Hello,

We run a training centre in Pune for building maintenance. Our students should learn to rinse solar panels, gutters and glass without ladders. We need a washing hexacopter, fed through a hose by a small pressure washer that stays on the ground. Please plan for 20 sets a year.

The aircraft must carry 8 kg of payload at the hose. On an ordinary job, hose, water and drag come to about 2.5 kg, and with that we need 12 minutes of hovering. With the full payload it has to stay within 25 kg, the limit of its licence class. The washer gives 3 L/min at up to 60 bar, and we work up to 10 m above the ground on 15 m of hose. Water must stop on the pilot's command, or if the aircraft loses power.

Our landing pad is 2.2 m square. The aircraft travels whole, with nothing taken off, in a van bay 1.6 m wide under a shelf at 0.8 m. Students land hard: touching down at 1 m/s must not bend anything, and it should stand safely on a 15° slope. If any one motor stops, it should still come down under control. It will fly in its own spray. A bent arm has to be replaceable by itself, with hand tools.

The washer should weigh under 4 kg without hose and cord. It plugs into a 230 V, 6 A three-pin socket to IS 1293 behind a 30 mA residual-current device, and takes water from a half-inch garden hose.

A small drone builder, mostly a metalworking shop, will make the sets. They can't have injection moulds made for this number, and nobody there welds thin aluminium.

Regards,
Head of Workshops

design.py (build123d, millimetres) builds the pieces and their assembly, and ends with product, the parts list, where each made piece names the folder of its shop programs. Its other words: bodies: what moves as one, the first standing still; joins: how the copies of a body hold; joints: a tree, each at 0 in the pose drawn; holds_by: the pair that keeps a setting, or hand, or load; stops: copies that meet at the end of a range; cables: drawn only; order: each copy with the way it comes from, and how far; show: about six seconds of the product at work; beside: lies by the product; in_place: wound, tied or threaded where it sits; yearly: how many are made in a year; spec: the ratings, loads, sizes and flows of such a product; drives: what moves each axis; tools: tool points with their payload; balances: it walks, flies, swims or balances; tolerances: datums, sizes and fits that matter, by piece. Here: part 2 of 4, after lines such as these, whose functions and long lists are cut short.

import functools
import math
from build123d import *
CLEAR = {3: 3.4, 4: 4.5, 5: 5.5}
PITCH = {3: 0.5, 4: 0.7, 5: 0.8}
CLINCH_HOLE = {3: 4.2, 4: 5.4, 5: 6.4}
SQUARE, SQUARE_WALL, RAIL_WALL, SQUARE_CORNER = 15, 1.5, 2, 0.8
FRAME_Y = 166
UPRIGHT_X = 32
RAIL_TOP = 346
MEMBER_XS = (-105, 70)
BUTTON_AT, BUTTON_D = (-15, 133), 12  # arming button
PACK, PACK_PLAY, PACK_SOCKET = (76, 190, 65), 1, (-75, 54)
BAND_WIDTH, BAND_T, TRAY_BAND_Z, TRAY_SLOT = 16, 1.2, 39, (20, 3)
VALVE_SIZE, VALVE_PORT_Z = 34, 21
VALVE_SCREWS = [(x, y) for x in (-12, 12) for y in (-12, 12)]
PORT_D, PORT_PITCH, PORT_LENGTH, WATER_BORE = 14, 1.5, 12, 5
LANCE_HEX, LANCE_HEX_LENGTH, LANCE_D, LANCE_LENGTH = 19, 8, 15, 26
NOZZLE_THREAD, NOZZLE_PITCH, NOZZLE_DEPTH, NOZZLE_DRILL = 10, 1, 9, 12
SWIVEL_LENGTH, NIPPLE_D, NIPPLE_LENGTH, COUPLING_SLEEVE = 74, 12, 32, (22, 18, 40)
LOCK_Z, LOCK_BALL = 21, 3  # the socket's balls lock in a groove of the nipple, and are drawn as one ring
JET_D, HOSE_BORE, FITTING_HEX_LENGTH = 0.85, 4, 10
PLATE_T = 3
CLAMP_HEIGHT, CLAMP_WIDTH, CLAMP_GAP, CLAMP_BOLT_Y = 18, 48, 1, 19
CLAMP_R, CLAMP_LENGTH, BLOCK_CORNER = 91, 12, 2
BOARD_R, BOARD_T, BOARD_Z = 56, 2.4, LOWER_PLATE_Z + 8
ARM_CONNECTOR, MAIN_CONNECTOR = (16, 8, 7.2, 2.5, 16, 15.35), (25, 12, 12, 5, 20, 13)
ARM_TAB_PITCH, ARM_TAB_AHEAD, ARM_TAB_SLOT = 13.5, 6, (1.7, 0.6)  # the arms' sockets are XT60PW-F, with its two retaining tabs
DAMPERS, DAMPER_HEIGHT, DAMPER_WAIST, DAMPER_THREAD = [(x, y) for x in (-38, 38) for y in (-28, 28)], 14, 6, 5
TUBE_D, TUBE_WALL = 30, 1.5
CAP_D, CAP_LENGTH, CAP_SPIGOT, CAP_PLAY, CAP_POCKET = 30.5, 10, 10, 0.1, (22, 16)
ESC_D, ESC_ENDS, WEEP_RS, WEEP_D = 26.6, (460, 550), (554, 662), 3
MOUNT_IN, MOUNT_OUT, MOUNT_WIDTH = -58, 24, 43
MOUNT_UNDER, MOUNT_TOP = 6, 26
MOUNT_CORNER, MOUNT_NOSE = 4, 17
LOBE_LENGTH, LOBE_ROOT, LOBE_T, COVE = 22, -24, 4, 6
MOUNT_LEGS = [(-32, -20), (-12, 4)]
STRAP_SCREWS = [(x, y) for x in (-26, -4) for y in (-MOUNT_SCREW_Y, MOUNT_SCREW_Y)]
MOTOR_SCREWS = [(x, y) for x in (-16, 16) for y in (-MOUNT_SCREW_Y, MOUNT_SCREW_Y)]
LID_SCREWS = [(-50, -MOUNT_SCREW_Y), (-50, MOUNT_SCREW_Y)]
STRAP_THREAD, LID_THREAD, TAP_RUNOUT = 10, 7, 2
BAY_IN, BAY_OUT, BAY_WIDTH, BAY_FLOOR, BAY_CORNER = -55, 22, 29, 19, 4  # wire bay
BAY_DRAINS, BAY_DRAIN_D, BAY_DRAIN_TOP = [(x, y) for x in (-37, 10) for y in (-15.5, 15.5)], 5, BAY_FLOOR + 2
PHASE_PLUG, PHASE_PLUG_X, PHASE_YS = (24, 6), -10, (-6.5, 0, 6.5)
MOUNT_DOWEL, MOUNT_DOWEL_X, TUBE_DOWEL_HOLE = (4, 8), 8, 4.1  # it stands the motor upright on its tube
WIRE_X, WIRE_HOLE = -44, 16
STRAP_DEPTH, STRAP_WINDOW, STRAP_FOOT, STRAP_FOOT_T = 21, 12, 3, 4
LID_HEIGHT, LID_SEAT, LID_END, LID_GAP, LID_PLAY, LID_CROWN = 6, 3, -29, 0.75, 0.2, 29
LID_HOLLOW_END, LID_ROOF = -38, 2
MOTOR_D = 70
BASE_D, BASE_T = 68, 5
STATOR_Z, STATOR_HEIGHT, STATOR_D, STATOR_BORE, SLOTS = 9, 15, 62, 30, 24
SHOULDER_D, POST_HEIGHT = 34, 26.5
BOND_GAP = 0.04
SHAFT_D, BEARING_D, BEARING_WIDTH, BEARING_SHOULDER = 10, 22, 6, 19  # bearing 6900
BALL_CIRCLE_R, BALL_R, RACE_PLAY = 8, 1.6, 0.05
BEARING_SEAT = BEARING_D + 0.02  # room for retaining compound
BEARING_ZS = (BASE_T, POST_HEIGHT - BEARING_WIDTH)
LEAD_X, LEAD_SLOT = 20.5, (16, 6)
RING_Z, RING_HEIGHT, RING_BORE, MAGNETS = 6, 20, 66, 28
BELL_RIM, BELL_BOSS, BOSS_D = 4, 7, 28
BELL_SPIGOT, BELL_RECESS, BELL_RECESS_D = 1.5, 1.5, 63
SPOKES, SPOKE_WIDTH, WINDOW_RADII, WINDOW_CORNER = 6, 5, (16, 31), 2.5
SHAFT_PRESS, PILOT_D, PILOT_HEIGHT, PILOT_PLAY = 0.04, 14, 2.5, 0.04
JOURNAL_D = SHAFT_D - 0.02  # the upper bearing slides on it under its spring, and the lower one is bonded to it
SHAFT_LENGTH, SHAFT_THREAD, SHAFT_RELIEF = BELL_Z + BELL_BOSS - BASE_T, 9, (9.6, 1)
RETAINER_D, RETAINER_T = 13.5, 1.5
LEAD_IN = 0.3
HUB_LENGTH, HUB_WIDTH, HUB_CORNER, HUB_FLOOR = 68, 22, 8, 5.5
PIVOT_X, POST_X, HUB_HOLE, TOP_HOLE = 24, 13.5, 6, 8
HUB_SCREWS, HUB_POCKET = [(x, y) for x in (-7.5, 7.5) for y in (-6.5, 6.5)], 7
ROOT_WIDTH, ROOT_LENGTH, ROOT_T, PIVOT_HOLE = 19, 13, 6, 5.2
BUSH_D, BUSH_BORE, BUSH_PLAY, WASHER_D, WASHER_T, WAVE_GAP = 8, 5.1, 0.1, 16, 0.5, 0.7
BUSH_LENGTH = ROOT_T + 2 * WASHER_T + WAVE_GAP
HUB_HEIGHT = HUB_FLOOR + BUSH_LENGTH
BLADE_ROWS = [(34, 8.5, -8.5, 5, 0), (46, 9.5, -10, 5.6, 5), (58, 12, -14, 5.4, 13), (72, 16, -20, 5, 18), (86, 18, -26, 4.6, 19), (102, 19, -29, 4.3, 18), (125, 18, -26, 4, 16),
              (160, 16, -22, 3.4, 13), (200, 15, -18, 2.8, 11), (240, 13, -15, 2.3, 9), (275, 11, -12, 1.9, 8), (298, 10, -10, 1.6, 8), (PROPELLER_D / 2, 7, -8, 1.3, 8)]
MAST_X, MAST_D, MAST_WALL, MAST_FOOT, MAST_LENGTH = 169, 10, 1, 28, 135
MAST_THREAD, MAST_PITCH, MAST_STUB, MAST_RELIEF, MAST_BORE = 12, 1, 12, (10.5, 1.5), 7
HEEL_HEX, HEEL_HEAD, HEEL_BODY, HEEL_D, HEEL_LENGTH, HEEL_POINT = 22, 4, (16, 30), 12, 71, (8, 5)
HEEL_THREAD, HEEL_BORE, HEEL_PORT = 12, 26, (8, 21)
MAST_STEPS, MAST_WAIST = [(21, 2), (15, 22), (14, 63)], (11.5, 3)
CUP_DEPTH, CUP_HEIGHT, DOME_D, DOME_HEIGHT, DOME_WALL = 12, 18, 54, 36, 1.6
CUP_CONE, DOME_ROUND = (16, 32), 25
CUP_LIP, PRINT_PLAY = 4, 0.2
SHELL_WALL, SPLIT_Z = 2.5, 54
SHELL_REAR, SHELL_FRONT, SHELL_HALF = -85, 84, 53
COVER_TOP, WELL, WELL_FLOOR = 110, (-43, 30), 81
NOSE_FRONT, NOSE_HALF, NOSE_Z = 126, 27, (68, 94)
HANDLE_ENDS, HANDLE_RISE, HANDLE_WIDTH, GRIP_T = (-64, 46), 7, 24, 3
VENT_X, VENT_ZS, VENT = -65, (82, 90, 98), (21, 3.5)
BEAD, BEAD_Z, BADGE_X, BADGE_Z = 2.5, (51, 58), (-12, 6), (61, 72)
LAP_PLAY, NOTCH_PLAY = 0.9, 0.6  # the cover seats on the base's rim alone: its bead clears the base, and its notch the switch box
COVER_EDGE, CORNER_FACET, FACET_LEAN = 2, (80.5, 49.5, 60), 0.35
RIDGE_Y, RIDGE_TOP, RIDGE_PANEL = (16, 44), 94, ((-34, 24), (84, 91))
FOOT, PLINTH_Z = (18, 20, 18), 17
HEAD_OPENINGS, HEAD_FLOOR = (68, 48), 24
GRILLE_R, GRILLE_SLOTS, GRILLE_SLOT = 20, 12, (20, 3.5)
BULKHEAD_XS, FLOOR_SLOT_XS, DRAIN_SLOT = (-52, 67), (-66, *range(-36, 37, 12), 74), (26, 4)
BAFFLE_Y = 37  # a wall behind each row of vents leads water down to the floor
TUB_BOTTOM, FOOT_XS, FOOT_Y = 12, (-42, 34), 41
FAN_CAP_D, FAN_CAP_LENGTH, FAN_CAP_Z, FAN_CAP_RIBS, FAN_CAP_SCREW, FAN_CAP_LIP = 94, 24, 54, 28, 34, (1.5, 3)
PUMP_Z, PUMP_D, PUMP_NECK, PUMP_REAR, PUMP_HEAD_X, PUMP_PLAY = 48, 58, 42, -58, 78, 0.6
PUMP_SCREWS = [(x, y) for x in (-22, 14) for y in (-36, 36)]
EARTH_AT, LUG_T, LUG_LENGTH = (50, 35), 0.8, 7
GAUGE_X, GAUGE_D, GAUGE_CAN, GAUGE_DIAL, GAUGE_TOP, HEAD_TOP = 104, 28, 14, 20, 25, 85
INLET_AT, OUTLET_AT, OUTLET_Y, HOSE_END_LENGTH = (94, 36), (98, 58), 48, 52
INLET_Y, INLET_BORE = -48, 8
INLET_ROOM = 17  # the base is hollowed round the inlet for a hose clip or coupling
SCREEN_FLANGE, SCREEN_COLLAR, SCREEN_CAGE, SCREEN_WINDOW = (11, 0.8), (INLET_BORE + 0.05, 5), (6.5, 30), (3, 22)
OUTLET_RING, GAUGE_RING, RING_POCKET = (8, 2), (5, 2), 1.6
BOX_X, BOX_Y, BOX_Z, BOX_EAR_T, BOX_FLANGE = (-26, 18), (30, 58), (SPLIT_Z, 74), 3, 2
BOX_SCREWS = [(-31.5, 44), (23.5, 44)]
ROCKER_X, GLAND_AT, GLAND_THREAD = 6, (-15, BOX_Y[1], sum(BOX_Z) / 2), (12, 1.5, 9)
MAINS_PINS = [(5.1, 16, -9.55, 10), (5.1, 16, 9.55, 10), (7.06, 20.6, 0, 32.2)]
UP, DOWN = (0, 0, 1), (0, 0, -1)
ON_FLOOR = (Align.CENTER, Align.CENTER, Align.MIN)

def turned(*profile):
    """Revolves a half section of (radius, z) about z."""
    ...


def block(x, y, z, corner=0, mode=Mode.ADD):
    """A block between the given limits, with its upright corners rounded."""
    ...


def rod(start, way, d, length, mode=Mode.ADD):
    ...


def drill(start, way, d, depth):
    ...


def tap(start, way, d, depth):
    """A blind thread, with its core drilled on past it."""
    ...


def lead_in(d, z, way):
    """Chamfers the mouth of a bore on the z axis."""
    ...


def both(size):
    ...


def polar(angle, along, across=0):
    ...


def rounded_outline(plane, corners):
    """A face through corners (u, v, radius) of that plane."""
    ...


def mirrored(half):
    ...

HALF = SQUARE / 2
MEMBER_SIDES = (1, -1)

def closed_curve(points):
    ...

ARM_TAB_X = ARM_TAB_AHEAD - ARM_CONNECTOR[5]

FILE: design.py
CAP_SPIGOT_D = TUBE_D - 2 * TUBE_WALL - CAP_PLAY
CAP_EDGE, CAP_LEAD_IN = 2, 1


def make_end_cap():
    with BuildPart() as cap:
        Cylinder(CAP_D / 2, CAP_LENGTH, align=ON_FLOOR)
        fillet(cap.edges().sort_by(Axis.Z)[-1], CAP_EDGE)
        rod((0, 0, 0), DOWN, CAP_SPIGOT_D, CAP_SPIGOT)
        chamfer(cap.edges().sort_by(Axis.Z)[0], CAP_LEAD_IN)
        drill((0, 0, -CAP_SPIGOT), UP, *CAP_POCKET)
    return cap.part


def mount_outline():
    side = MOUNT_WIDTH / 2
    half = [(MOUNT_IN, side, MOUNT_CORNER), (LOBE_ROOT, side, 0), *((x, side + COVE, LOBE_LENGTH) for x in both(LOBE_LENGTH)), (MOUNT_OUT, MOUNT_NOSE, MOUNT_CORNER)]
    return rounded_outline(Plane.XY, half + [(x, -y, radius) for x, y, radius in half[::-1]])


def make_motor_mount():
    outline = mount_outline()
    with BuildPart() as mount:
        extrude(Pos(0, 0, MOUNT_UNDER) * outline, MOUNT_TOP - MOUNT_UNDER, dir=UP)
        with BuildSketch(Plane.YZ):
            with GridLocations(MOUNT_WIDTH + 4 * COVE, 1, 2, 1):
                RectangleRounded(4 * COVE, 2 * (MOUNT_TOP - LOBE_T), COVE)
        extrude(amount=MOTOR_D, both=True, mode=Mode.SUBTRACT)
        for leg in MOUNT_LEGS:
            block(leg, both(MOUNT_WIDTH), (CLAMP_GAP / 2, MOUNT_UNDER))
        drill((MOUNT_IN, 0, 0), (1, 0, 0), TUBE_D, MOUNT_OUT - MOUNT_IN)
        block((BAY_IN, BAY_OUT), both(BAY_WIDTH), (BAY_FLOOR, MOUNT_TOP), BAY_CORNER, Mode.SUBTRACT)
        drill((WIRE_X, 0, 0), UP, WIRE_HOLE, MOUNT_TOP)
        drill((MOUNT_DOWEL_X, 0, 0), UP, MOUNT_DOWEL[0], MOUNT_TOP)
        for x, y in BAY_DRAINS:
            drill((x, y, 0), UP, BAY_DRAIN_D, BAY_DRAIN_TOP)
        for x, y in MOTOR_SCREWS:
            drill((x, y, 0), UP, CLEAR[3], MOUNT_TOP)
        for x, y in STRAP_SCREWS:
            tap((x, y, CLAMP_GAP / 2), UP, 3, STRAP_THREAD)
        for x, y in LID_SCREWS:
            tap((x, y, MOUNT_TOP), DOWN, 3, LID_THREAD)
    return mount.part


STRAP_ENDS, STRAP_GAP = (MOUNT_LEGS[0][0], MOUNT_LEGS[1][1]), (MOUNT_LEGS[0][1], MOUNT_LEGS[1][0])
STRAP_FOOT_ENDS = (STRAP_ENDS[0] - STRAP_FOOT, STRAP_ENDS[1] + STRAP_FOOT)
KEY_HOLES = [(x, y) for x, y in MOTOR_SCREWS if x < 0]  # a hex key reaches the motor's screws through the strap


def make_mount_strap():
    with BuildPart() as strap:
        block(STRAP_FOOT_ENDS, both(MOUNT_WIDTH), (-STRAP_DEPTH, STRAP_FOOT_T - STRAP_DEPTH), BLOCK_CORNER)
        block(STRAP_ENDS, both(MOUNT_WIDTH), (-STRAP_DEPTH, -CLAMP_GAP / 2))
        block(STRAP_GAP, both(MOUNT_WIDTH), (-STRAP_WINDOW, 0), mode=Mode.SUBTRACT)
        drill((STRAP_ENDS[0], 0, 0), (1, 0, 0), TUBE_D, STRAP_ENDS[1] - STRAP_ENDS[0])
        for x, y in STRAP_SCREWS + KEY_HOLES:
            drill((x, y, 0), DOWN, CLEAR[3], STRAP_DEPTH)
    return strap.part


def make_mount_lid():
    """It covers the wire bay up to the motor's base; its screws lie beside a raised crown."""
    with BuildPart() as lid:
        block((MOUNT_IN, LID_END), both(MOUNT_WIDTH), (0, LID_SEAT), MOUNT_CORNER)
        block((MOUNT_IN, LID_END), both(LID_CROWN), (0, LID_HEIGHT), BLOCK_CORNER)
        chamfer(lid.edges().group_by(Axis.Z)[-1], 1)
        drill((0, 0, 0), UP, BASE_D + 2 * LID_PLAY, LID_HEIGHT)
        drill((0, 0, BASE_T), UP, MOTOR_D + 2 * LID_GAP, LID_HEIGHT)
        block((BAY_IN, LID_HOLLOW_END), both(LID_CROWN - 2 * LID_ROOF), (0, LID_HEIGHT - LID_ROOF), 3, Mode.SUBTRACT)
        for x, y in LID_SCREWS:
            drill((x, y, 0), UP, CLEAR[3], LID_HEIGHT)
    return lid.part


# ---------------------------------------------------------------- motor and propeller

BASE_EDGE, LEAD_SLOT_DEPTH = 2, BASE_T + 0.5


def make_motor_base():
    post, seat, shoulder = (STATOR_BORE - BOND_GAP) / 2, BEARING_SEAT / 2, BEARING_SHOULDER / 2
    lower, upper = BEARING_ZS[0] + BEARING_WIDTH, BEARING_ZS[1]
    with BuildPart() as base:
        turned((seat + LEAD_IN, 0), (BASE_D / 2 - BASE_EDGE, 0), (BASE_D / 2, BASE_EDGE), (BASE_D / 2, BASE_T), (SHOULDER_D / 2, BASE_T), (SHOULDER_D / 2, STATOR_Z),
               (post, STATOR_Z), (post, POST_HEIGHT - 0.5), (post - 0.5, POST_HEIGHT), (seat + LEAD_IN, POST_HEIGHT), (seat, POST_HEIGHT - LEAD_IN), (seat, upper),
               (shoulder, upper), (shoulder, lower), (seat, lower), (seat, LEAD_IN))
        for x, y in MOTOR_SCREWS:
            drill((x, y, 0), UP, 3, BASE_T)
        with BuildSketch():
            with Locations((LEAD_X, 0)):
                SlotOverall(*LEAD_SLOT, rotation=90)
        extrude(amount=LEAD_SLOT_DEPTH, mode=Mode.SUBTRACT)
    return base.part


def bell_window():
    """One of the openings between the spokes."""
    with BuildSketch() as window:
        Circle(WINDOW_RADII[1])
        Circle(WINDOW_RADII[0], mode=Mode.SUBTRACT)
        with PolarLocations(MOTOR_D / 4, SPOKES):
            Rectangle(MOTOR_D / 2, SPOKE_WIDTH, mode=Mode.SUBTRACT)
    face = window.faces().sort_by(Axis.Y)[-1]
    return face.fillet_2d(WINDOW_CORNER, face.vertices())


BELL_EDGE = 0.8


def make_bell():
    """z = 0 lies on the magnet ring."""
    rim, spigot, bore, window = MOTOR_D / 2, (RING_BORE - BOND_GAP) / 2, SHAFT_D / 2, bell_window()
    with BuildPart() as bell:
        turned((bore, BELL_RECESS), (BELL_RECESS_D / 2, BELL_RECESS), (BELL_RECESS_D / 2, -BELL_SPIGOT), (spigot - LEAD_IN, -BELL_SPIGOT), (spigot, LEAD_IN - BELL_SPIGOT),
               (spigot, 0), (rim - LEAD_IN, 0), (rim, LEAD_IN), (rim, BELL_RIM - BELL_EDGE), (rim - BELL_EDGE, BELL_RIM), (BOSS_D / 2, BELL_RIM), (BOSS_D / 2, BELL_BOSS),
               (bore + LEAD_IN, BELL_BOSS), (bore, BELL_BOSS - LEAD_IN))
        for k in range(SPOKES):
            extrude(Rot(0, 0, 360 / SPOKES * k) * window, BELL_BOSS, dir=UP, mode=Mode.SUBTRACT)
        for x, y in HUB_SCREWS:
            drill((x, y, 0), UP, 3, BELL_BOSS)
    return bell.part


SHAFT_SEAT, DRILL_POINT = SHAFT_LENGTH - (BELL_BOSS - BELL_RECESS), 0.6


def make_motor_shaft():
    """Its head carries the thrust and centres the propeller hub."""
    r, seat, head, top = JOURNAL_D / 2, (SHAFT_D + SHAFT_PRESS) / 2, (PILOT_D - PILOT_PLAY) / 2, SHAFT_LENGTH + PILOT_HEIGHT
    neck, relief = SHAFT_RELIEF[0] / 2, SHAFT_LENGTH - SHAFT_RELIEF[1]
    with BuildPart() as shaft:
        turned((0, 0), (r - LEAD_IN, 0), (r, LEAD_IN), (r, SHAFT_SEAT), (seat, SHAFT_SEAT), (seat, relief), (neck, relief), (neck, SHAFT_LENGTH), (head, SHAFT_LENGTH),
               (head, top - 0.5), (head - 0.5, top), (0, top))
        tap((0, 0, 0), UP, 4, SHAFT_THREAD)
        with Locations((0, 0, SHAFT_THREAD + TAP_RUNOUT)):
            Cone((4 - PITCH[4]) / 2, 0, DRILL_POINT, align=ON_FLOOR, mode=Mode.SUBTRACT)
    return shaft.part


def make_retainer():
    with BuildPart() as retainer:
        Cylinder(RETAINER_D / 2, RETAINER_T, align=ON_FLOOR)
        Hole(CLEAR[4] / 2)
    return retainer.part


PILOT_DEPTH = PILOT_HEIGHT + 0.3


def make_propeller_hub():
    with BuildPart() as hub:
        block(both(HUB_LENGTH), both(HUB_WIDTH), (0, HUB_FLOOR), HUB_CORNER)
        block(both(2 * POST_X), both(HUB_WIDTH), (HUB_FLOOR, HUB_HEIGHT))
        with BuildSketch(Plane.XY.offset(HUB_FLOOR)):
            with Locations(*[(x, 2 * y) for x, y in HUB_SCREWS]):
                SlotCenterToCenter(2 * abs(HUB_SCREWS[0][1]), HUB_POCKET, rotation=90)
        extrude(amount=HUB_HEIGHT, mode=Mode.SUBTRACT)
        drill((0, 0, 0), UP, HUB_HOLE, HUB_HEIGHT)
        drill((0, 0, 0), UP, PILOT_D, PILOT_DEPTH)
        lead_in(PILOT_D, 0, UP)
        for x, y in HUB_SCREWS:
            drill((x, y, 0), UP, CLEAR[3], HUB_FLOOR)
        for x in both(2 * PIVOT_X):
            drill((x, 0, 0), UP, 5, HUB_FLOOR)
    return hub.part


def make_pivot_bush():
    with BuildPart() as bush:
        Cylinder(BUSH_D / 2, BUSH_LENGTH, align=ON_FLOOR)
        chamfer(bush.edges().filter_by(GeomType.CIRCLE), LEAD_IN)
        Hole(BUSH_BORE / 2)
    return bush.part


def make_hub_top():
    with BuildPart() as top:
        with BuildSketch():
            RectangleRounded(HUB_LENGTH, HUB_WIDTH, HUB_CORNER)
            Circle(TOP_HOLE / 2, mode=Mode.SUBTRACT)
            with GridLocations(2 * PIVOT_X, 1, 2, 1):
                Circle(PIVOT_HOLE / 2, mode=Mode.SUBTRACT)
        extrude(amount=PLATE_T)
    return top.part


def even(rows, count):
    """Rows at even steps, on curves that pass through the given ones and never overshoot them."""
    rates = [[(v - u) / (b[0] - a[0]) for u, v in zip(a, b)] for a, b in zip(rows, rows[1:])]
    slopes = [rates[0], *([2 * p * q / (p + q) if p * q > 0 else 0 for p, q in zip(a, b)] for a, b in zip(rates, rates[1:])), rates[-1]]
    for i in range(count):
        x = rows[0][0] + (rows[-1][0] - rows[0][0]) * i / (count - 1)
        k = max(j for j in range(len(rows) - 1) if rows[j][0] <= x)
        h = rows[k + 1][0] - rows[k][0]
        t = (x - rows[k][0]) / h
        yield [(1 + 2 * t) * (1 - t) ** 2 * a + t * (1 - t) ** 2 * h * p + t * t * (3 - 2 * t) * b + t * t * (t - 1) * h * q for a, b, p, q in zip(rows[k], rows[k + 1], slopes[k], slopes[k + 1])]


def blade_section(radius, lead, trail, thickness, twist):
    """A cambered section, full at the nose and thin at the tail."""
    points = []
    for k in range(14):
        turn = 2 * math.pi * k / 14
        u = (1 - math.cos(turn)) / 2
        y = lead + (trail - lead) * u
        rise = thickness / 2 * math.sin(turn) * (1.15 - 0.7 * u) * 0.95 + min(twist, 8) / 8 * 0.12 * (lead - trail) * u * (1 - u)
        points.append((radius - PIVOT_X, y, y * math.tan(math.radians(twist)) + rise))
    return Wire([closed_curve(points)])


@functools.cache
def make_blade_ccw():
    """A bought folding blade, about its pivot."""
    with BuildPart() as blade:
        rod((0, 0, -ROOT_T / 2), UP, ROOT_WIDTH, ROOT_T)
        block((0, ROOT_LENGTH), both(ROOT_WIDTH), both(ROOT_T))
        with BuildSketch(Plane.YZ.offset(ROOT_LENGTH)):
            Rectangle(ROOT_WIDTH, ROOT_T)
        with BuildSketch(Plane.YZ.offset(2 * ROOT_LENGTH)):
            Rectangle(ROOT_WIDTH - 4, 1)
        loft()
        add(Solid.make_loft([blade_section(*row) for row in even(BLADE_ROWS, 28)]))
        drill((0, 0, -ROOT_T / 2), UP, BUSH_D + BUSH_PLAY, ROOT_T)
    return blade.part


def make_blade_cw():
    with BuildPart() as blade:
        add(make_blade_ccw())
        mirror(about=Plane.XZ, mode=Mode.REPLACE)
    return blade.part


# ---------------------------------------------------------------- antenna mast

MAST_PLAY = 0.1


def make_mast_socket():
    relief_d, relief = MAST_RELIEF
    with BuildPart() as socket:
        turned((0, -MAST_STUB), (MAST_THREAD / 2 - 0.7, -MAST_STUB), (MAST_THREAD / 2, 0.7 - MAST_STUB), (MAST_THREAD / 2, -relief), (relief_d / 2, -relief), (relief_d / 2, 0), (0, 0))
        for d, top in MAST_STEPS:
            Cylinder(d / 2, top, align=ON_FLOOR)
        chamfer(socket.edges().sort_by(Axis.Z)[-1], 1)
        drill((0, 0, MAST_STEPS[1][1]), UP, MAST_STEPS[1][0], MAST_WAIST[1])
        rod((0, 0, MAST_STEPS[1][1]), UP, *MAST_WAIST)
        drill((0, 0, MAST_FOOT), UP, MAST_D + MAST_PLAY, MAST_STEPS[-1][1])
        lead_in(MAST_D + MAST_PLAY, MAST_STEPS[-1][1], DOWN)
        drill((0, 0, -MAST_STUB), UP, MAST_BORE, MAST_STUB + MAST_FOOT)
    return socket.part


def make_mast_heel():
    """Along z from the canopy's inside; the antenna's lead leaves through its side."""
    (body_d, body), (point_d, point), (port_d, port_z) = HEEL_BODY, HEEL_POINT, HEEL_PORT
    with BuildPart() as heel:
        turned((0, 0), (body_d / 2, 0), (body_d / 2, body), (HEEL_D / 2, body), (HEEL_D / 2, HEEL_LENGTH), (point_d / 2, HEEL_LENGTH + point), (0, HEEL_LENGTH + point))
        hex_prism(HEEL_HEX, 0, HEEL_HEAD)
        drill((0, 0, 0), UP, MAST_THREAD, HEEL_THREAD)
        drill((0, 0, 0), UP, MAST_THREAD - MAST_PITCH, HEEL_BORE)
        drill((0, 0, port_z), (0, -1, 0), port_d, body_d)
    return heel.part


def make_mast():
    with BuildPart() as mast:
        Cylinder(MAST_D / 2, MAST_LENGTH, align=ON_FLOOR)
        Hole(MAST_D / 2 - MAST_WALL)
    return mast.part


def make_antenna_cup():
    r, lip = DOME_D / 2, DOME_D / 2 - DOME_WALL - PRINT_PLAY
    with BuildPart() as cup:
        turned((0, 0), (CUP_CONE[0] / 2, 0), (CUP_CONE[1] / 2, CUP_DEPTH), (r - 2, CUP_DEPTH + 1), (r, CUP_DEPTH + 3), (r, CUP_HEIGHT), (lip, CUP_HEIGHT), (lip, CUP_HEIGHT + CUP_LIP),
               (lip - DOME_WALL, CUP_HEIGHT + CUP_LIP), (lip - DOME_WALL, CUP_HEIGHT), (0, CUP_HEIGHT))
        chamfer(cup.edges().group_by(Axis.Z)[-1].sort_by(SortBy.LENGTH)[-1], 2 * LEAD_IN)
        drill((0, 0, 0), UP, MAST_D + PRINT_PLAY, CUP_DEPTH)
        lead_in(MAST_D + PRINT_PLAY, 0, UP)
        drill((0, 0, 0), UP, MAST_BORE, CUP_HEIGHT)
    return cup.part


def make_antenna_dome():
    with BuildPart() as dome:
        for wall, mode in ((0, Mode.ADD), (DOME_WALL, Mode.SUBTRACT)):
            with BuildSketch(Plane.XZ) as half:
                Rectangle(DOME_D / 2 - wall, DOME_HEIGHT - wall, align=(Align.MIN, Align.MIN))
                fillet(half.vertices().group_by(Axis.X)[-1].sort_by(Axis.Y)[-1], DOME_ROUND - wall)
            revolve(axis=Axis.Z, mode=mode)
    return dome.part


# ---------------------------------------------------------------- pressure washer shell

def shell_plan(wall, z):
    rear, front, half = SHELL_REAR + wall, SHELL_FRONT - wall, SHELL_HALF - wall
    return rounded_outline(Plane.XY.offset(z), [(rear, -half, 6 - wall), (front, -half, 12 - wall), (front, half, 12 - wall), (rear, half, 6 - wall)])


@functools.cache
def cover_body(wall):
    """The cover's outside, or with a wall its inside."""
    low, top, floor = SPLIT_Z - wall, COVER_TOP - wall, WELL_FLOOR - wall
    section = mirrored([(SHELL_HALF + 1 - wall, low, 0), (SHELL_HALF + 1 - wall, 74, 0), (44 - wall, 102 - wall / 2, 8 - wall), (32 - wall / 2, top, 8 - wall)])
    side = [(SHELL_REAR - 1, low, 0), (SHELL_FRONT + 1, low, 0), (SHELL_FRONT + 1 - wall, 92 - wall / 2, 0), (72 - wall / 2, top - 1, 8 - wall), (WELL[1] + 5 + wall, top - 1, 6 - wall),
            (WELL[1] + wall, floor, 3 + wall), (WELL[0] - wall, floor, 3 + wall), (WELL[0] - 3 - wall, top - 1, 6 - wall), (SHELL_REAR + 9 + wall, top - 1, 8 - wall), (SHELL_REAR - 1 + wall, 96, 0)]
    half, front = NOSE_HALF - wall, NOSE_FRONT - wall
    nose = mirrored([(half + 9, 70, 0), (half + 9, 90 - wall, 2), (half, 97 - wall, 2), (half - 2, front, 7 - wall)])
    with BuildPart() as body:
        extrude(shell_plan(wall, low), COVER_TOP, dir=UP)
        extrude(rounded_outline(Plane.YZ, section), 100, both=True, mode=Mode.INTERSECT)
        extrude(rounded_outline(Plane.XZ, side), 100, both=True, mode=Mode.INTERSECT)
        for hand in (-1, 1):
            x, y, z = CORNER_FACET
            split(bisect_by=Plane((x, hand * y, z), z_dir=(1, hand, FACET_LEAN)).offset(-wall), keep=Keep.BOTTOM)
        if not wall:
            fillet(body.edges() - body.edges().group_by(Axis.Z)[0], COVER_EDGE)
        with BuildPart() as snout:
            extrude(rounded_outline(Plane.XY.offset(NOSE_Z[0] - wall), [(x, y, radius) for y, x, radius in nose]), NOSE_Z[1] - NOSE_Z[0], dir=UP)
            if not wall:
                fillet(snout.edges().group_by(Axis.Z)[-1].filter_by(lambda edge: edge.center().X > 71), 1.8)
        with BuildPart() as ridge:
            block((WELL[0] - 6, WELL[1] + 8), (RIDGE_Y[0] + wall, RIDGE_Y[1] - wall), (floor - 1, RIDGE_TOP - wall))
            if not wall:
                fillet(ridge.edges().filter_by(Axis.X).group_by(Axis.Z)[-1], COVER_EDGE)
    return body.part


def handle_arch(low, high, short=0):
    """A band between two arcs, these heights above the cover's top at its ends."""
    (rear, front), middle = HANDLE_ENDS, sum(HANDLE_ENDS) / 2
    arcs = [Edge.make_three_point_arc((rear, 0, COVER_TOP + z), (middle, 0, COVER_TOP + z + HANDLE_RISE), (front, 0, COVER_TOP + z)) for z in (low, high)]
    band = Face(Wire([arcs[0], Edge.make_line(arcs[0] @ 1, arcs[1] @ 1), arcs[1], Edge.make_line(arcs[1] @ 0, arcs[0] @ 0)]))
    plan = rounded_outline(Plane.XY.offset(SPLIT_Z), [(x, y, 7) for x, y in ((rear + short, -HANDLE_WIDTH / 2), (front - short, -HANDLE_WIDTH / 2), (front - short, HANDLE_WIDTH / 2), (rear + short, HANDLE_WIDTH / 2))])
    return Solid.extrude(Pos(0, -HANDLE_WIDTH, 0) * band, (0, 2 * HANDLE_WIDTH, 0)) & Solid.extrude(plan, (0, 0, COVER_TOP))

SHELL_SCREWS = [(x, y) for x in FOOT_XS for y in both(2 * FOOT_Y)]
TAPPING_PILOT, TAPPING_CLEAR, SHELL_BOSS, SCREW_WELL, SCREW_SEAT = 2.8, 3.9, 9, 8, 4
AIR_PORT = 58


def bulkhead(x, bore, seat=False):
    """A wall across the shell, round the motor; as a seat it is open upward."""
    with BuildPart(mode=Mode.PRIVATE) as wall:
        block((x - SHELL_WALL / 2, x + SHELL_WALL / 2), both(2 * SHELL_HALF), (0, COVER_TOP))
        drill((x - SHELL_WALL, 0, PUMP_Z), (1, 0, 0), bore + PUMP_PLAY, 2 * SHELL_WALL)
        if seat:
            block((x - SHELL_WALL, x + SHELL_WALL), both(bore + PUMP_PLAY), (PUMP_Z, COVER_TOP), mode=Mode.SUBTRACT)
    return wall.part


BULKHEADS = list(zip(BULKHEAD_XS, (PUMP_D, PUMP_NECK)))


def cover_hollow():
    """The cover's inside, less its bulkheads, baffles and screw bosses, which all run up to its skin; a rib ties each boss to the side."""
    with BuildPart() as hollow:
        add(cover_body(SHELL_WALL))
        for x, bore in BULKHEADS:
            add(bulkhead(x, bore), mode=Mode.SUBTRACT)
        for y in both(2 * BAFFLE_Y):
            block((SHELL_REAR, BULKHEAD_XS[0]), (y - SHELL_WALL / 2, y + SHELL_WALL / 2), (0, COVER_TOP), mode=Mode.SUBTRACT)
        for x, y in SHELL_SCREWS:
            drill((x, y, 0), UP, SHELL_BOSS, COVER_TOP)
            block((x - SHELL_WALL, x + SHELL_WALL), sorted((y, math.copysign(SHELL_HALF, y))), (0, COVER_TOP), mode=Mode.SUBTRACT)
    return hollow.part


def make_washer_cover():
    outside, hollow = cover_body(0), cover_hollow()
    with BuildPart() as cover:
        add(outside)
        with BuildPart() as bead:  # it laps down over the base and sheds water
            extrude(shell_plan(-BEAD, BEAD_Z[0]), BEAD_Z[1] - BEAD_Z[0], dir=UP)
            fillet(bead.edges().group_by(Axis.Z)[-1], COVER_EDGE)
            chamfer(bead.edges().group_by(Axis.Z)[0], 0.8)
            extrude(shell_plan(-LAP_PLAY, SPLIT_Z), SPLIT_Z, dir=DOWN, mode=Mode.SUBTRACT)
            block((SHELL_REAR - 5, SHELL_REAR), both(2 * SHELL_HALF + 8), (0, COVER_TOP), mode=Mode.SUBTRACT)
        add(hollow, mode=Mode.SUBTRACT)
        add(handle_arch(-10, -1).cut(cover_body(SHELL_WALL)))
        block((SHELL_FRONT - 10, NOSE_FRONT), both(HEAD_OPENINGS[0]), (BEAD_Z[0], NOSE_Z[0]), mode=Mode.SUBTRACT)
        (left, right), (low, high) = BADGE_X, BADGE_Z
        extrude(rounded_outline(Plane.XZ.offset(SHELL_HALF - 1), [(left, low, 1), (right, low, 1), (right, high, 3), (left, high, 3)]), 2, dir=(0, -1, 0))
        block(RIDGE_PANEL[0], (RIDGE_Y[0], RIDGE_Y[0] + 0.8), RIDGE_PANEL[1], mode=Mode.SUBTRACT)
        for hand in (-1, 1):
            with BuildSketch(Plane.XZ.offset(hand * (BAFFLE_Y + SHELL_WALL))):
                with Locations(*[(VENT_X, z) for z in VENT_ZS]):
                    SlotOverall(*VENT)
            extrude(amount=hand * SHELL_HALF, mode=Mode.SUBTRACT)
        for x, y in SHELL_SCREWS:
            drill((x, y, SPLIT_Z), UP, TAPPING_PILOT, 15)
        rod((SHELL_REAR, 0, FAN_CAP_Z + FAN_CAP_SCREW), (1, 0, 0), SHELL_BOSS, 14)
        drill((SHELL_REAR, 0, FAN_CAP_Z + FAN_CAP_SCREW), (1, 0, 0), TAPPING_PILOT, 12)
        drill((SHELL_REAR - 1, 0, SPLIT_Z), (1, 0, 0), AIR_PORT, 6)
        drill((GAUGE_X, 0, HEAD_TOP), UP, GAUGE_D + 1, 20)
        block((BOX_X[0] - NOTCH_PLAY, BOX_X[1] + NOTCH_PLAY), (SHELL_HALF - 2 * SHELL_WALL, BOX_Y[1]), (BEAD_Z[0], BOX_Z[1] + NOTCH_PLAY), mode=Mode.SUBTRACT)
    return cover.part


def make_washer_grip():
    with BuildPart() as grip:
        add(handle_arch(-1, GRIP_T - 1))
        fillet(grip.faces().filter_by(GeomType.CYLINDER).sort_by(Axis.Z)[-1].edges(), 1.2)
    return grip.part


def tub_body(wall):
    """The base's outside, or with a wall its three rooms."""
    with BuildPart() as tub:
        extrude(shell_plan(wall, 0), SPLIT_Z + wall, dir=UP)
        section = mirrored([(SHELL_HALF - 1 - wall, SPLIT_Z + wall, 0), (SHELL_HALF - 4 - wall, TUB_BOTTOM + wall, 34 - wall)])
        extrude(rounded_outline(Plane.YZ, section), 100, both=True, mode=Mode.INTERSECT)
        drill((INLET_AT[0], wall - HEAD_OPENINGS[1] / 2, INLET_AT[1]), (0, -1, 0), 2 * (INLET_ROOM + wall), SHELL_HALF)
        for x, bore in BULKHEADS if wall else ():
            add(bulkhead(x, bore, seat=True), mode=Mode.SUBTRACT)
    return tub.part


def make_washer_base():
    outside, inside = tub_body(0), tub_body(SHELL_WALL)
    rear, front = FOOT_XS[0] - FOOT[0] / 2, FOOT_XS[1] + FOOT[0] / 2
    with BuildPart() as base:
        add(outside)
        block((rear - 1, front + 1), both(2 * SHELL_HALF - 1), (PLINTH_Z, SPLIT_Z), 4)
        for x, y in SHELL_SCREWS:
            block((x - FOOT[0] / 2, x + FOOT[0] / 2), (y - FOOT[1] / 2, y + FOOT[1] / 2), (0, FOOT[2]), 4)
        add(inside, mode=Mode.SUBTRACT)
        for x, y in SHELL_SCREWS:
            rod((x, y, PLINTH_Z), UP, SCREW_WELL + 4, SPLIT_Z - PLINTH_Z)
            drill((x, y, 0), UP, SCREW_WELL, SPLIT_Z - SCREW_SEAT)
            drill((x, y, 0), UP, TAPPING_CLEAR, SPLIT_Z)
        for x, y in PUMP_SCREWS:
            rod((x, y, 19), UP, SHELL_BOSS, PUMP_Z - 3 - 19)
            drill((x, y, PUMP_Z - 3), DOWN, TAPPING_PILOT, 13)
        for x, y in BOX_SCREWS:
            rod((x, y, 19), UP, SHELL_BOSS, SPLIT_Z - 19)
            drill((x, y, SPLIT_Z), DOWN, TAPPING_PILOT, 13)
        rod((SHELL_REAR, 0, FAN_CAP_Z - FAN_CAP_SCREW), (1, 0, 0), SHELL_BOSS + 3, 12)
        drill((SHELL_REAR, 0, FAN_CAP_Z - FAN_CAP_SCREW), (1, 0, 0), TAPPING_PILOT, 12)
        drill((SHELL_REAR - 1, 0, SPLIT_Z), (1, 0, 0), AIR_PORT - 4, 6)
        block((SHELL_FRONT - 10, NOSE_FRONT), both(HEAD_OPENINGS[1]), (HEAD_FLOOR, SPLIT_Z), mode=Mode.SUBTRACT)
        with BuildSketch():
            with Locations(*[(x, 0) for x in FLOOR_SLOT_XS]):
                SlotOverall(*DRAIN_SLOT, rotation=90)
        extrude(amount=TUB_BOTTOM + SHELL_WALL + 1, mode=Mode.SUBTRACT)
    return base.part


def make_fan_cap():
    """A ribbed cup along z, open at z = 0, with a grille in its end."""
    r, (lip, lip_width) = FAN_CAP_D / 2, FAN_CAP_LIP
    with BuildPart() as cap:
        turned((r + lip, 0), (r + lip, lip_width), (r, lip_width + lip), (r, FAN_CAP_LENGTH - 8), (r - 6, FAN_CAP_LENGTH - 2), (0, FAN_CAP_LENGTH - 2), (0, FAN_CAP_LENGTH - 2 - SHELL_WALL),
               (r - 7, FAN_CAP_LENGTH - 2 - SHELL_WALL), (r - SHELL_WALL, FAN_CAP_LENGTH - 9), (r - SHELL_WALL, 0))
        rib = rounded_outline(Plane.XZ, [(r - 1.2, FAN_CAP_LENGTH - 9, 0), (r + 0.6, FAN_CAP_LENGTH - 9, 0), (r + 0.6, FAN_CAP_LENGTH, 5), (r - 11, FAN_CAP_LENGTH, 0), (r - 11, FAN_CAP_LENGTH - 3, 0), (r - 6.5, FAN_CAP_LENGTH - 3, 0)])
        extrude([Rot(0, 0, 360 / FAN_CAP_RIBS * k) * rib for k in range(FAN_CAP_RIBS)], 2.5, both=True)
        with BuildSketch():
            with PolarLocations(GRILLE_R, GRILLE_SLOTS):
                SlotOverall(*GRILLE_SLOT)
        extrude(amount=FAN_CAP_LENGTH, mode=Mode.SUBTRACT)
        for x in both(2 * FAN_CAP_SCREW):
            rod((x, 0, 0), UP, 11, FAN_CAP_LENGTH - 3)
            drill((x, 0, 3), UP, 7.5, FAN_CAP_LENGTH)
            drill((x, 0, 0), UP, TAPPING_CLEAR, 3)
    return cap.part


# ---------------------------------------------------------------- bought fasteners

def hex_prism(across, low, high, mode=Mode.ADD):
    outline = Face(Wire.make_polygon([(*polar(60 * k, across / math.sqrt(3)), low) for k in range(6)]))
    extrude(outline, high - low, dir=UP, mode=mode)


def make_cap_screw(d, length):
    head, key = {3: (5.5, 2.5), 4: (7, 3), 5: (8.5, 4)}[d]
    with BuildPart() as screw:
        turned((0, -length), (d * 0.38, -length), (d / 2, d * 0.12 - length), (d / 2, 0), (head / 2, 0), (head / 2, d * 0.9), (head / 2 - d / 10, d), (0, d))
        hex_prism(key, d * 0.45, d, Mode.SUBTRACT)
    return screw.part


def make_button_screw(d, length):
    head, high, key = d * 1.9, d * 0.55, {3: 2, 4: 2.5, 5: 3}[d]
    with BuildPart() as screw:
        turned((0, -length), (d * 0.38, -length), (d / 2, d * 0.12 - length), (d / 2, 0), (head / 2, 0), (head / 2, high * 0.15), (head * 0.42, high * 0.55), (head * 0.22, high), (0, high))
        hex_prism(key, high * 0.4, high, Mode.SUBTRACT)
    return screw.part


def make_tapping_screw(length):
    with BuildPart() as screw:
        turned((0, -length), (0.35, -length), (1.75, 2.8 - length), (1.75, 0), (3.3, 0), (3.3, 1.7), (2.25, 2.9), (0, 2.9))
        block(both(3.2), both(0.8), (1.4, 3), mode=Mode.SUBTRACT)
        block(both(0.8), both(3.2), (1.4, 3), mode=Mode.SUBTRACT)
    return screw.part


def make_nut(d, across, high):
    with BuildPart() as nut:
        hex_prism(across, 0, high)
        Hole(d / 2)
    return nut.part


def make_ring(bore, outside, high):
    with BuildPart() as washer:
        Cylinder(outside / 2, high, align=ON_FLOOR)
        Hole(bore / 2)
    return washer.part


def make_o_ring(bore, cord):
    with BuildPart() as o_ring:
        Torus((bore + cord) / 2, cord / 2)
    return o_ring.part


def make_dowel(d, length):
    with BuildPart() as dowel:
        Cylinder(d / 2, length, align=ON_FLOOR)
        chamfer(dowel.edges().filter_by(GeomType.CIRCLE), d / 10)
    return dowel.part


def make_clinch_nut(d, outside, high):
    with BuildPart() as nut:
        turned((d / 2, -0.9), (CLINCH_HOLE[d] / 2, -0.9), (CLINCH_HOLE[d] / 2, 0), (outside / 2, 0), (outside / 2, high), (d / 2, high))
    return nut.part


def make_rivet(grip):
    """A 4 mm rivet as set; those in the square tubes are blind rivets"""
    with BuildPart() as rivet:
        turned((0, 2.4), (2.2, 1.7), (3.5, 0), (2, 0), (2, -grip), (3.5, -grip), (2.2, -grip - 1.7), (0, -grip - 2.4))
    return rivet.part


def make_bearing_outer():
    """The outer ring, with the balls and seals as one solid"""
    with BuildPart() as outer:
        turned((7, 0.3), (9.1, 0.3), (9.1, 0), (10.7, 0), (11, 0.3), (11, 5.7), (10.7, 6), (9.1, 6), (9.1, 5.7), (7, 5.7))
        with Locations((0, 0, BEARING_WIDTH / 2)):
            Torus(BALL_CIRCLE_R, BALL_R)
    return outer.part


def make_bearing_inner():
    with BuildPart() as inner:
        add(make_ring(SHAFT_D, 13.8, BEARING_WIDTH))
        with Locations((0, 0, BEARING_WIDTH / 2)):
            Torus(BALL_CIRCLE_R, BALL_R + RACE_PLAY, mode=Mode.SUBTRACT)
    return inner.part


# ---------------------------------------------------------------- bought units of the aircraft

def make_tube_plug(wall=SQUARE_WALL):
    with BuildPart() as plug:
        block(both(SQUARE), both(SQUARE), (0, 2), 1)
        block(both(SQUARE - 2 * wall), both(SQUARE - 2 * wall), (-10, 0), 1)
        block(both(8), both(8), (-10, 0), mode=Mode.SUBTRACT)
    return plug.part


def make_cable_tie():
    """Round an upright and the valve's lead behind it."""
    inside = [(-HALF, -HALF), (HALF, -HALF), (HALF, HALF), (4, HALF + 3.6), (0, HALF + 3.6), (-HALF, HALF)]
    with BuildPart() as tie:
        with BuildSketch():
            loop = Polygon(*inside, align=None)
            offset(amount=1)
            add(loop, mode=Mode.SUBTRACT)
        extrude(amount=3)
        block((-HALF - 5, -HALF - 0.5), (-HALF - 1, -HALF + 4), (-0.5, 3.5))
        extrude(rounded_outline(Plane.XZ.offset(HALF + 0.6), [(-HALF - 4, 0, 0), (HALF - 1, -16, 0), (HALF + 1, -13.5, 0), (-HALF - 2, 2.5, 0)]), 1, dir=(0, -1, 0))
    return tie.part


def make_band(width, height, corner):
    """A hook-and-loop strap round that rectangle, without its overlap"""
    with BuildPart() as band:
        with BuildSketch():
            RectangleRounded(width + 2 * BAND_T, height + 2 * BAND_T, corner + BAND_T)
            RectangleRounded(width, height, corner, mode=Mode.SUBTRACT)
        extrude(amount=BAND_WIDTH / 2, both=True)
    return band.part


def keyed(connector, start, end, less, mode=Mode.ADD):
    """A connector's body along x: one side is bevelled, as its key."""
    y, z = connector[0] / 2 - less, connector[1] / 2 - less
    outline = Face(Wire.make_polygon([(start, u, v) for u, v in ((-y, -z), (y - z / 2, -z), (y, -z / 2), (y, z / 2), (y - z / 2, z), (-y, z))]))
    extrude(outline, end - start, dir=(1, 0, 0), mode=mode)


def make_socket(connector):
    """Its mouth is at x = 0; two pins go down through the board, and an arm's socket has two tabs as well."""
    _, high, pitch, pin, _, reach = connector
    with BuildPart() as socket:
        keyed(connector, -reach - pin / 2 - 1, 0, 0)
        keyed(connector, -7, 0, 1, Mode.SUBTRACT)
        for y in both(pitch):
            rod((-reach, y, 0), DOWN, pin, high / 2 + BOARD_T + 1)
        for y in both(ARM_TAB_PITCH) if connector == ARM_CONNECTOR else ():
            block((ARM_TAB_X - 0.6, ARM_TAB_X + 0.6), (y - 0.2, y + 0.2), (-high / 2 - BOARD_T, 0))
    return socket.part


def make_plug(connector):
    with BuildPart() as plug:
        keyed(connector, 0, connector[4], 0)
        keyed(connector, -7, 0, 0.98)
    return plug.part


PACK_MOUTH = Pos(-PACK[0] / 2, *PACK_SOCKET) * Rot(0, 0, 180)


def make_pack():
    with BuildPart() as pack:
        Box(*PACK, align=ON_FLOOR)
        fillet(pack.edges().filter_by(Axis.Y), 4)
        with BuildPart(mode=Mode.PRIVATE) as mouth:
            keyed(MAIN_CONNECTOR, -7, 0, 1)
        add(PACK_MOUTH * mouth.part, mode=Mode.SUBTRACT)
    return pack.part


def make_module(length, width, high, ports=1):
    """A cased electronic unit, with a row of sockets in each long side."""
    with BuildPart() as module:
        block(both(length), both(width), (0, high), 2)
        chamfer(module.edges().group_by(Axis.Z)[-1], 1)
        with Locations((0, 0, high / 2)):
            with GridLocations(length / (ports + 1), width, ports, 2):
                Box(9, 4, 4, mode=Mode.SUBTRACT)
    return module.part


def make_damper():
    floor = DAMPER_HEIGHT - DAMPER_THREAD
    with BuildPart() as damper:
        turned((0, -PLATE_T), (1.5, -PLATE_T), (1.5, 0), (5, 0), (5, 2), (DAMPER_WAIST / 2, floor - 3), (DAMPER_WAIST / 2, floor - 1), (5, DAMPER_HEIGHT - 2), (5, DAMPER_HEIGHT),
               (1.5, DAMPER_HEIGHT), (1.5, floor), (0, floor))
    return damper.part


def make_push_button():
    with BuildPart() as button:
        turned((0, -16), (4, -16), (4, -12), (BUTTON_D / 2, -12), (BUTTON_D / 2, 0), (7.5, 0), (7, 1.5), (4.5, 1.5), (4.5, 3.5), (0, 3.5))
    return button.part


def make_satellite_receiver():
    with BuildPart() as receiver:
        rod((0, 0, 0), UP, 44, 1.6)
        block(both(28), both(28), (1.6, 5))
        block(both(25), both(25), (5, 11), 3)
    return receiver.part


def make_speed_controller():
    """Potted in a round aluminium case, along the arm."""
    with BuildPart() as esc:
        rod((ESC_ENDS[0], 0, 0), (1, 0, 0), ESC_D, ESC_ENDS[1] - ESC_ENDS[0])
        chamfer(esc.edges().filter_by(GeomType.CIRCLE), 1)
    return esc.part


def make_phase_plug():
    """A mated pair of bullet plugs in their sleeves, as one solid"""
    length, across = PHASE_PLUG
    with BuildPart() as plug:
        Box(length, across, across, align=ON_FLOOR)
        fillet(plug.edges().filter_by(Axis.X), 1.5)
    return plug.part


def make_port_grommet(hole, wall):
    r, lip = hole / 2, 1.5
    with BuildPart() as grommet:
        turned((r - 2, -lip), (r + 1.5, -lip), (r + 1.5, 0), (r, 0), (r, wall), (r + 1.5, wall), (r + 1.5, wall + lip), (r - 2, wall + lip))
    return grommet.part


def make_heel_grommet():
    r = HEEL_PORT[0] / 2
    with BuildPart() as grommet:
        turned((r - 1, -3), (r, -3), (r, 0), (r + 1, 0), (r + 1, 1), (r - 1, 1))
    return grommet.part


def make_grommet():
    """Its flange stands above the bay's floor as a dam."""
    r, through = WIRE_HOLE / 2, BAY_FLOOR - TUBE_D / 2 + 2 * TUBE_WALL
    with BuildPart() as grommet:
        turned((r - 1, -through), (r, -through), (r, 0), (r + 1.5, 0), (r + 1.5, 1.5), (r - 0.2, 1.5), (r - 1, 0.5))
    return grommet.part


TOOTH, YOKE_R, TIP_R = 2.6, 19, 29.6


def make_stator_core():
    with BuildPart() as core:
        with BuildSketch():
            Circle(STATOR_D / 2)
            Circle(TIP_R, mode=Mode.SUBTRACT)
            with PolarLocations(TIP_R, SLOTS, start_angle=180 / SLOTS):
                Rectangle(6, 1.6, mode=Mode.SUBTRACT)
            with PolarLocations((YOKE_R + TIP_R) / 2, SLOTS):
                Rectangle(TIP_R - YOKE_R + 1, TOOTH)
            Circle(YOKE_R)
            Circle(STATOR_BORE / 2, mode=Mode.SUBTRACT)
        extrude(amount=STATOR_HEIGHT)
    return core.part


def make_stator_winding():
    """A coil on each tooth, and the ring of their links underneath."""
    with BuildPart() as coil:
        with BuildSketch(Plane.YZ.offset(YOKE_R + 1.5)):
            with Locations((0, STATOR_HEIGHT / 2)):
                SlotOverall(STATOR_HEIGHT + 4.6, 5.1, rotation=90)
                Rectangle(TOOTH, STATOR_HEIGHT, mode=Mode.SUBTRACT)
        extrude(amount=8.5)
    with BuildPart() as winding:
        turned((YOKE_R, -1.6), (YOKE_R + 3, -1.6), (YOKE_R + 3, -0.4), (YOKE_R, -0.4))
        with PolarLocations(0, SLOTS):
            add(coil.part)
    return winding.part


def make_magnet_ring():
    with BuildPart() as rotor:
        Cylinder(MOTOR_D / 2, RING_HEIGHT, align=ON_FLOOR)
        chamfer(rotor.edges().filter_by(GeomType.CIRCLE), BELL_EDGE)
        Hole(RING_BORE / 2)
        with Locations((0, 0, STATOR_Z - RING_Z)):
            with PolarLocations(STATOR_D / 2 + 1.4, MAGNETS):
                Box(2, 5.8, STATOR_HEIGHT, align=ON_FLOOR)
    return rotor.part


def make_valve():
    with BuildPart() as valve:
        block(both(VALVE_SIZE), both(VALVE_SIZE), (0, VALVE_SIZE), 2)
        rod((0, 0, VALVE_SIZE), UP, 28, 30)
        hex_prism(13, VALVE_SIZE + 30, VALVE_SIZE + 35)
        for start, way, run in (((0, 0, 0), UP, VALVE_PORT_Z), ((-VALVE_SIZE / 2, 0, VALVE_PORT_Z), (1, 0, 0), VALVE_SIZE / 2 + 3)):
            drill(start, way, PORT_D, PORT_LENGTH)
            drill(start, way, WATER_BORE, run)
        for x, y in VALVE_SCREWS:
            drill((x, y, 0), UP, 4, 9)
    return valve.part


def hose_thread():
    """A fitting's thread below z = 0, and its hexagon above."""
    rod((0, 0, 0), DOWN, PORT_D, PORT_LENGTH)
    hex_prism(LANCE_HEX, 0, FITTING_HEX_LENGTH)


def make_hose_nipple():
    with BuildPart() as nipple:
        hose_thread()
        rod((0, 0, 0), UP, NIPPLE_D, NIPPLE_LENGTH)
        with Locations((0, 0, LOCK_Z)):
            Torus(NIPPLE_D / 2, LOCK_BALL / 2 + 0.1, mode=Mode.SUBTRACT)
        drill((0, 0, -PORT_LENGTH), UP, WATER_BORE, PORT_LENGTH + NIPPLE_LENGTH)
    return nipple.part


def make_hose_swivel():
    """The coupling's socket, with its sliding sleeve, and the ferrule and boot of the hose."""
    sleeve_d, low, high = COUPLING_SLEEVE
    with BuildPart() as swivel:
        turned((0, low - 4), (9, low - 4), (9, high + 4), (7, high + 6), (7, SWIVEL_LENGTH - 16), (5, SWIVEL_LENGTH - 12), (4.5, SWIVEL_LENGTH), (0, SWIVEL_LENGTH))
        rod((0, 0, low), UP, sleeve_d, high - low)
        drill((0, 0, 0), UP, NIPPLE_D, NIPPLE_LENGTH)
        with Locations((0, 0, LOCK_Z)):
            Torus(NIPPLE_D / 2, LOCK_BALL / 2)
        drill((0, 0, 0), UP, WATER_BORE, SWIVEL_LENGTH)
    return swivel.part


def make_nozzle():
    with BuildPart() as nozzle:
        rod((0, 0, 0), DOWN, NOZZLE_THREAD, NOZZLE_DEPTH)
        hex_prism(14, 0, 5)
        rod((0, 0, 5), UP, 9, 4)
        drill((0, 0, 5), DOWN, WATER_BORE, NOZZLE_DEPTH + 5)
        drill((0, 0, 0), UP, JET_D, 9)
    return nozzle.part


# ---------------------------------------------------------------- bought units of the washer

def make_pump_motor():
    """A series motor, its 8:1 planetary gear and the wobble plate's housing along x, with four feet.
    The fan draws air in at the eye of its cowl and drives it through the motor and out at both sides; the windings are left out"""
    cowl = PUMP_REAR - 14.5
    with BuildPart() as motor:
        rod((cowl, 0, 0), (1, 0, 0), PUMP_D, 58 - cowl)
        chamfer(motor.edges().filter_by(GeomType.CIRCLE).sort_by(Axis.X)[-1], 4)
        rod((34, 0, 0), (1, 0, 0), PUMP_D + 4, 5)
        rod((58, 0, 0), (1, 0, 0), PUMP_NECK, PUMP_HEAD_X - 58)
        rod((PUMP_HEAD_X, 0, 0), (1, 0, 0), 24, 8)
        for x, y in PUMP_SCREWS:
            block((x - 6, x + 6), sorted((y / 2, y * 1.15)), (-3, 0), 2)
            drill((x, y, 0), DOWN, TAPPING_CLEAR, 3)
        block((EARTH_AT[0] - 6, EARTH_AT[0] + 6), (PUMP_D / 4, EARTH_AT[1] + 5), (-6, 0), 2)
        drill((*EARTH_AT, 0), DOWN, 4, 6)
        drill((PUMP_REAR, 0, 0), (1, 0, 0), 8.1, 30)
        drill((PUMP_REAR, 0, 0), (-1, 0, 0), PUMP_D - 3, 13)
        drill((cowl, 0, 0), (1, 0, 0), 32, 2)
        for y in both(36):
            for z in both(14):
                drill((PUMP_REAR, y, z), (1, 0, 0), 12, 30 - PUMP_REAR)
            block((22, 32), sorted((y * 0.6, y * 2)), both(20), mode=Mode.SUBTRACT)
    return motor.part


def make_earth_lug():
    """A toothed ring, with its crimp barrel bent upright."""
    with BuildPart() as lug:
        Cylinder(4, LUG_T, align=ON_FLOOR)
        block((-7.5, 0), both(4), (0, LUG_T))
        rod((-7, 0, 0), UP, 4, LUG_LENGTH)
        drill((0, 0, 0), UP, 4.3, LUG_T)
        drill((-7, 0, LUG_LENGTH), DOWN, 2.6, 6)
    return lug.part


def make_pump_rotor():
    """The shaft's end along z, with its cooling fan."""
    with BuildPart() as rotor:
        rod((0, 0, -30), UP, 8, 44)
        turned((0, 2), (24, 2), (24, 3.5), (7, 3.5), (7, 12), (0, 12))
        with Locations((0, 0, 3)):
            with PolarLocations(15, 9):
                Box(17, 1.5, 9, align=ON_FLOOR)
    return rotor.part


def make_pump_head():
    (inlet_x, inlet_z), (outlet_x, outlet_z) = INLET_AT, OUTLET_AT
    with BuildPart() as head:
        block((PUMP_HEAD_X, 120), both(44), (30, NOSE_Z[0] - 6), 3)
        block((88, 124), both(50), (NOSE_Z[0] - 6, NOSE_Z[0] - 0.5), 5)
        block((90, 125), both(52), (24, 30), 5)
        rod((GAUGE_X, 0, NOSE_Z[0] - 1), UP, 20, HEAD_TOP - NOSE_Z[0] + 1)
        rod((inlet_x, 0, inlet_z), (0, -1, 0), 12, -INLET_Y)
        for y in (-34, -39, -44):
            rod((inlet_x, y, inlet_z), (0, -1, 0), 14.5, 3.5)
        rod((outlet_x, 0, outlet_z), (0, 1, 0), 19, OUTLET_Y)
        drill((inlet_x, INLET_Y, inlet_z), (0, 1, 0), INLET_BORE, 52)
        drill((inlet_x + 2, 0, inlet_z), UP, 6, outlet_z - inlet_z)
        drill((outlet_x, OUTLET_Y, outlet_z), (0, -1, 0), 6, 52)
        drill((outlet_x, OUTLET_Y, outlet_z), (0, -1, 0), PORT_D, PORT_LENGTH)
        drill((outlet_x, OUTLET_Y, outlet_z), (0, -1, 0), OUTLET_RING[0] + 2 * OUTLET_RING[1], PORT_LENGTH + RING_POCKET)
        drill((GAUGE_X, 0, HEAD_TOP), DOWN, NOZZLE_THREAD, NOZZLE_DEPTH)
        drill((GAUGE_X, 0, HEAD_TOP), DOWN, GAUGE_RING[0] + 2 * GAUGE_RING[1], NOZZLE_DEPTH + RING_POCKET)
        drill((GAUGE_X, 0, HEAD_TOP), DOWN, 2, HEAD_TOP - outlet_z)
        drill((outlet_x, 0, outlet_z), (1, 0, 0), 3, GAUGE_X + 2 - outlet_x)
        drill((PUMP_HEAD_X, 0, PUMP_Z), (1, 0, 0), 24, 8)
    return head.part


def make_inlet_screen():
    """A cage below z = 0, open at its flange; the mesh in its four windows is left out"""
    (flange_d, flange), (collar_d, collar), (cage_d, length), (width, window) = SCREEN_FLANGE, SCREEN_COLLAR, SCREEN_CAGE, SCREEN_WINDOW
    floor = 1 - length
    with BuildPart() as screen:
        turned((0, -length), (cage_d / 2, -length), (cage_d / 2, -collar - 1), (collar_d / 2, -collar), (collar_d / 2, 0), (flange_d / 2, 0), (flange_d / 2, flange),
               (WATER_BORE / 2, flange), (WATER_BORE / 2, floor), (0, floor))
        for x, y in ((width, cage_d), (cage_d, width)):
            block(both(x), both(y), (floor, floor + window), mode=Mode.SUBTRACT)
    return screen.part


def make_gauge():
    """Its can, and the dial with its ticks and hand."""
    r = GAUGE_D / 2
    with BuildPart() as gauge:
        turned((0, -NOZZLE_DEPTH), (NOZZLE_THREAD / 2, -NOZZLE_DEPTH), (NOZZLE_THREAD / 2, 0), (r, 0), (r, GAUGE_CAN), (r - 3, GAUGE_CAN), (r - 3, GAUGE_DIAL), (0, GAUGE_DIAL))
        with Locations((0, 0, GAUGE_DIAL)):
            with PolarLocations(r - 5, 9, start_angle=45, angular_range=270, endpoint=True):
                Box(2.5, 0.5, 0.6, mode=Mode.SUBTRACT)
        rod((0, 0, GAUGE_DIAL), UP, 3, 1.5)
        extrude(rounded_outline(Plane.XY.offset(GAUGE_DIAL + 0.7), [(*polar(45, x, y), 0) for x, y in ((-5, -1), (9.5, -0.3), (9.5, 0.3), (-5, 1))]), 0.6, dir=UP)
    return gauge.part


def make_gauge_dome():
    r = GAUGE_D / 2
    with BuildPart() as dome:
        turned((r - 3, GAUGE_CAN), (r - 0.5, GAUGE_CAN), (r - 1.5, GAUGE_TOP), (0, GAUGE_TOP), (0, GAUGE_TOP - 1.5), (r - 3, GAUGE_TOP - 1.5))
        fillet(dome.edges().group_by(Axis.Z)[-1], 2)
    return dome.part


def make_hose_end():
    """The pump's end of the hose, with a ribbed boot."""
    with BuildPart() as end:
        turned((0, 0), (9, 0), (9, 20), (7, 22), (6, HOSE_END_LENGTH - 16), (4.5, HOSE_END_LENGTH), (0, HOSE_END_LENGTH))
        hose_thread()
        for z in range(23, 38, 4):
            rod((0, 0, z), UP, 22 - z / 5, 2)
        drill((0, 0, -PORT_LENGTH), UP, WATER_BORE, PORT_LENGTH + HOSE_END_LENGTH)
    return end.part


def make_switch_box():
    """With its rocker, a flange behind the cover's notch, two ears, and the gland's thread."""
    (rear, front), (x, y, z) = BOX_X, GLAND_AT
    with BuildPart() as box:
        block(BOX_X, BOX_Y, BOX_Z, 1)
        block((rear - BOX_FLANGE, front + BOX_FLANGE), (47.5, 49.5), (BOX_Z[0], BOX_Z[1] + BOX_FLANGE))
        for ear_x, ear_y in BOX_SCREWS:
            block(sorted((ear_x + math.copysign(4, ear_x), 0)), (ear_y - 4.5, ear_y + 4.5), (BOX_Z[0], BOX_Z[0] + BOX_EAR_T), 3)
            drill((ear_x, ear_y, BOX_Z[0]), UP, TAPPING_CLEAR, BOX_EAR_T)
        block((ROCKER_X - 10.5, ROCKER_X + 10.5), (y, y + 2), (z - 7.5, z + 7.5))
        extrude(rounded_outline(Plane.XY.offset(z), [(ROCKER_X + u, y + v, 0) for u, v in ((-8, 2), (8, 2), (8, 5), (-8, 3))]), 5, both=True)
        drill(GLAND_AT, (0, -1, 0), GLAND_THREAD[0], GLAND_THREAD[2])
    return box.part


def make_gland():
    with BuildPart() as gland:
        turned((3, -8), (6, -8), (6, 5.5), (8.3, 5.5), (8.3, 17), (6, 22), (3, 22))
        hex_prism(15, 0, 3.5)
        drill((0, 0, 0), UP, 6, 3.5)
    return gland.part


def make_mains_plug():
    """It lies on the floor with its pins along x."""
    with BuildPart() as plug:
        extrude(rounded_outline(Plane.YZ.offset(-12), mirrored([(24, 0, 8), (9, 41, 7)])), 24, dir=(1, 0, 0))
        fillet(plug.faces().sort_by(Axis.X)[0].edges(), 4)
        rod((-34, 0, 11), (1, 0, 0), 10, 24)
        for d, length, y, z in MAINS_PINS:
            rod((12, y, z), (1, 0, 0), d, length)
    return plug.part


# ---------------------------------------------------------------- where the copies stand

FLIP = Rot(180, 0, 0)
SIDES = both(2 * FRAME_Y)


def facing(at, z_dir, x_dir=None):
    return Plane(at, x_dir=x_dir, z_dir=z_dir).location


def each(places, *offsets):
    return [place * offset for place in places for offset in offsets]


def at_height(points, z, turn=Rot()):
    return [Pos(x, y, z) * turn for x, y in points]


def inward(y):
    return (0, -math.copysign(1, y), 0)


SKIDS = [Pos(0, y, HALF) for y in SIDES]
UPRIGHTS = {hand: [facing((hand * math.copysign(UPRIGHT_X, y), y, SQUARE), inward(y), UP) for y in SIDES] for hand in (1, -1)}
MEMBERS = [Pos(x, 0, RAIL_TOP - HALF) * Rot(0, 0, -90 * side) for x, side in zip(MEMBER_XS, MEMBER_SIDES)]
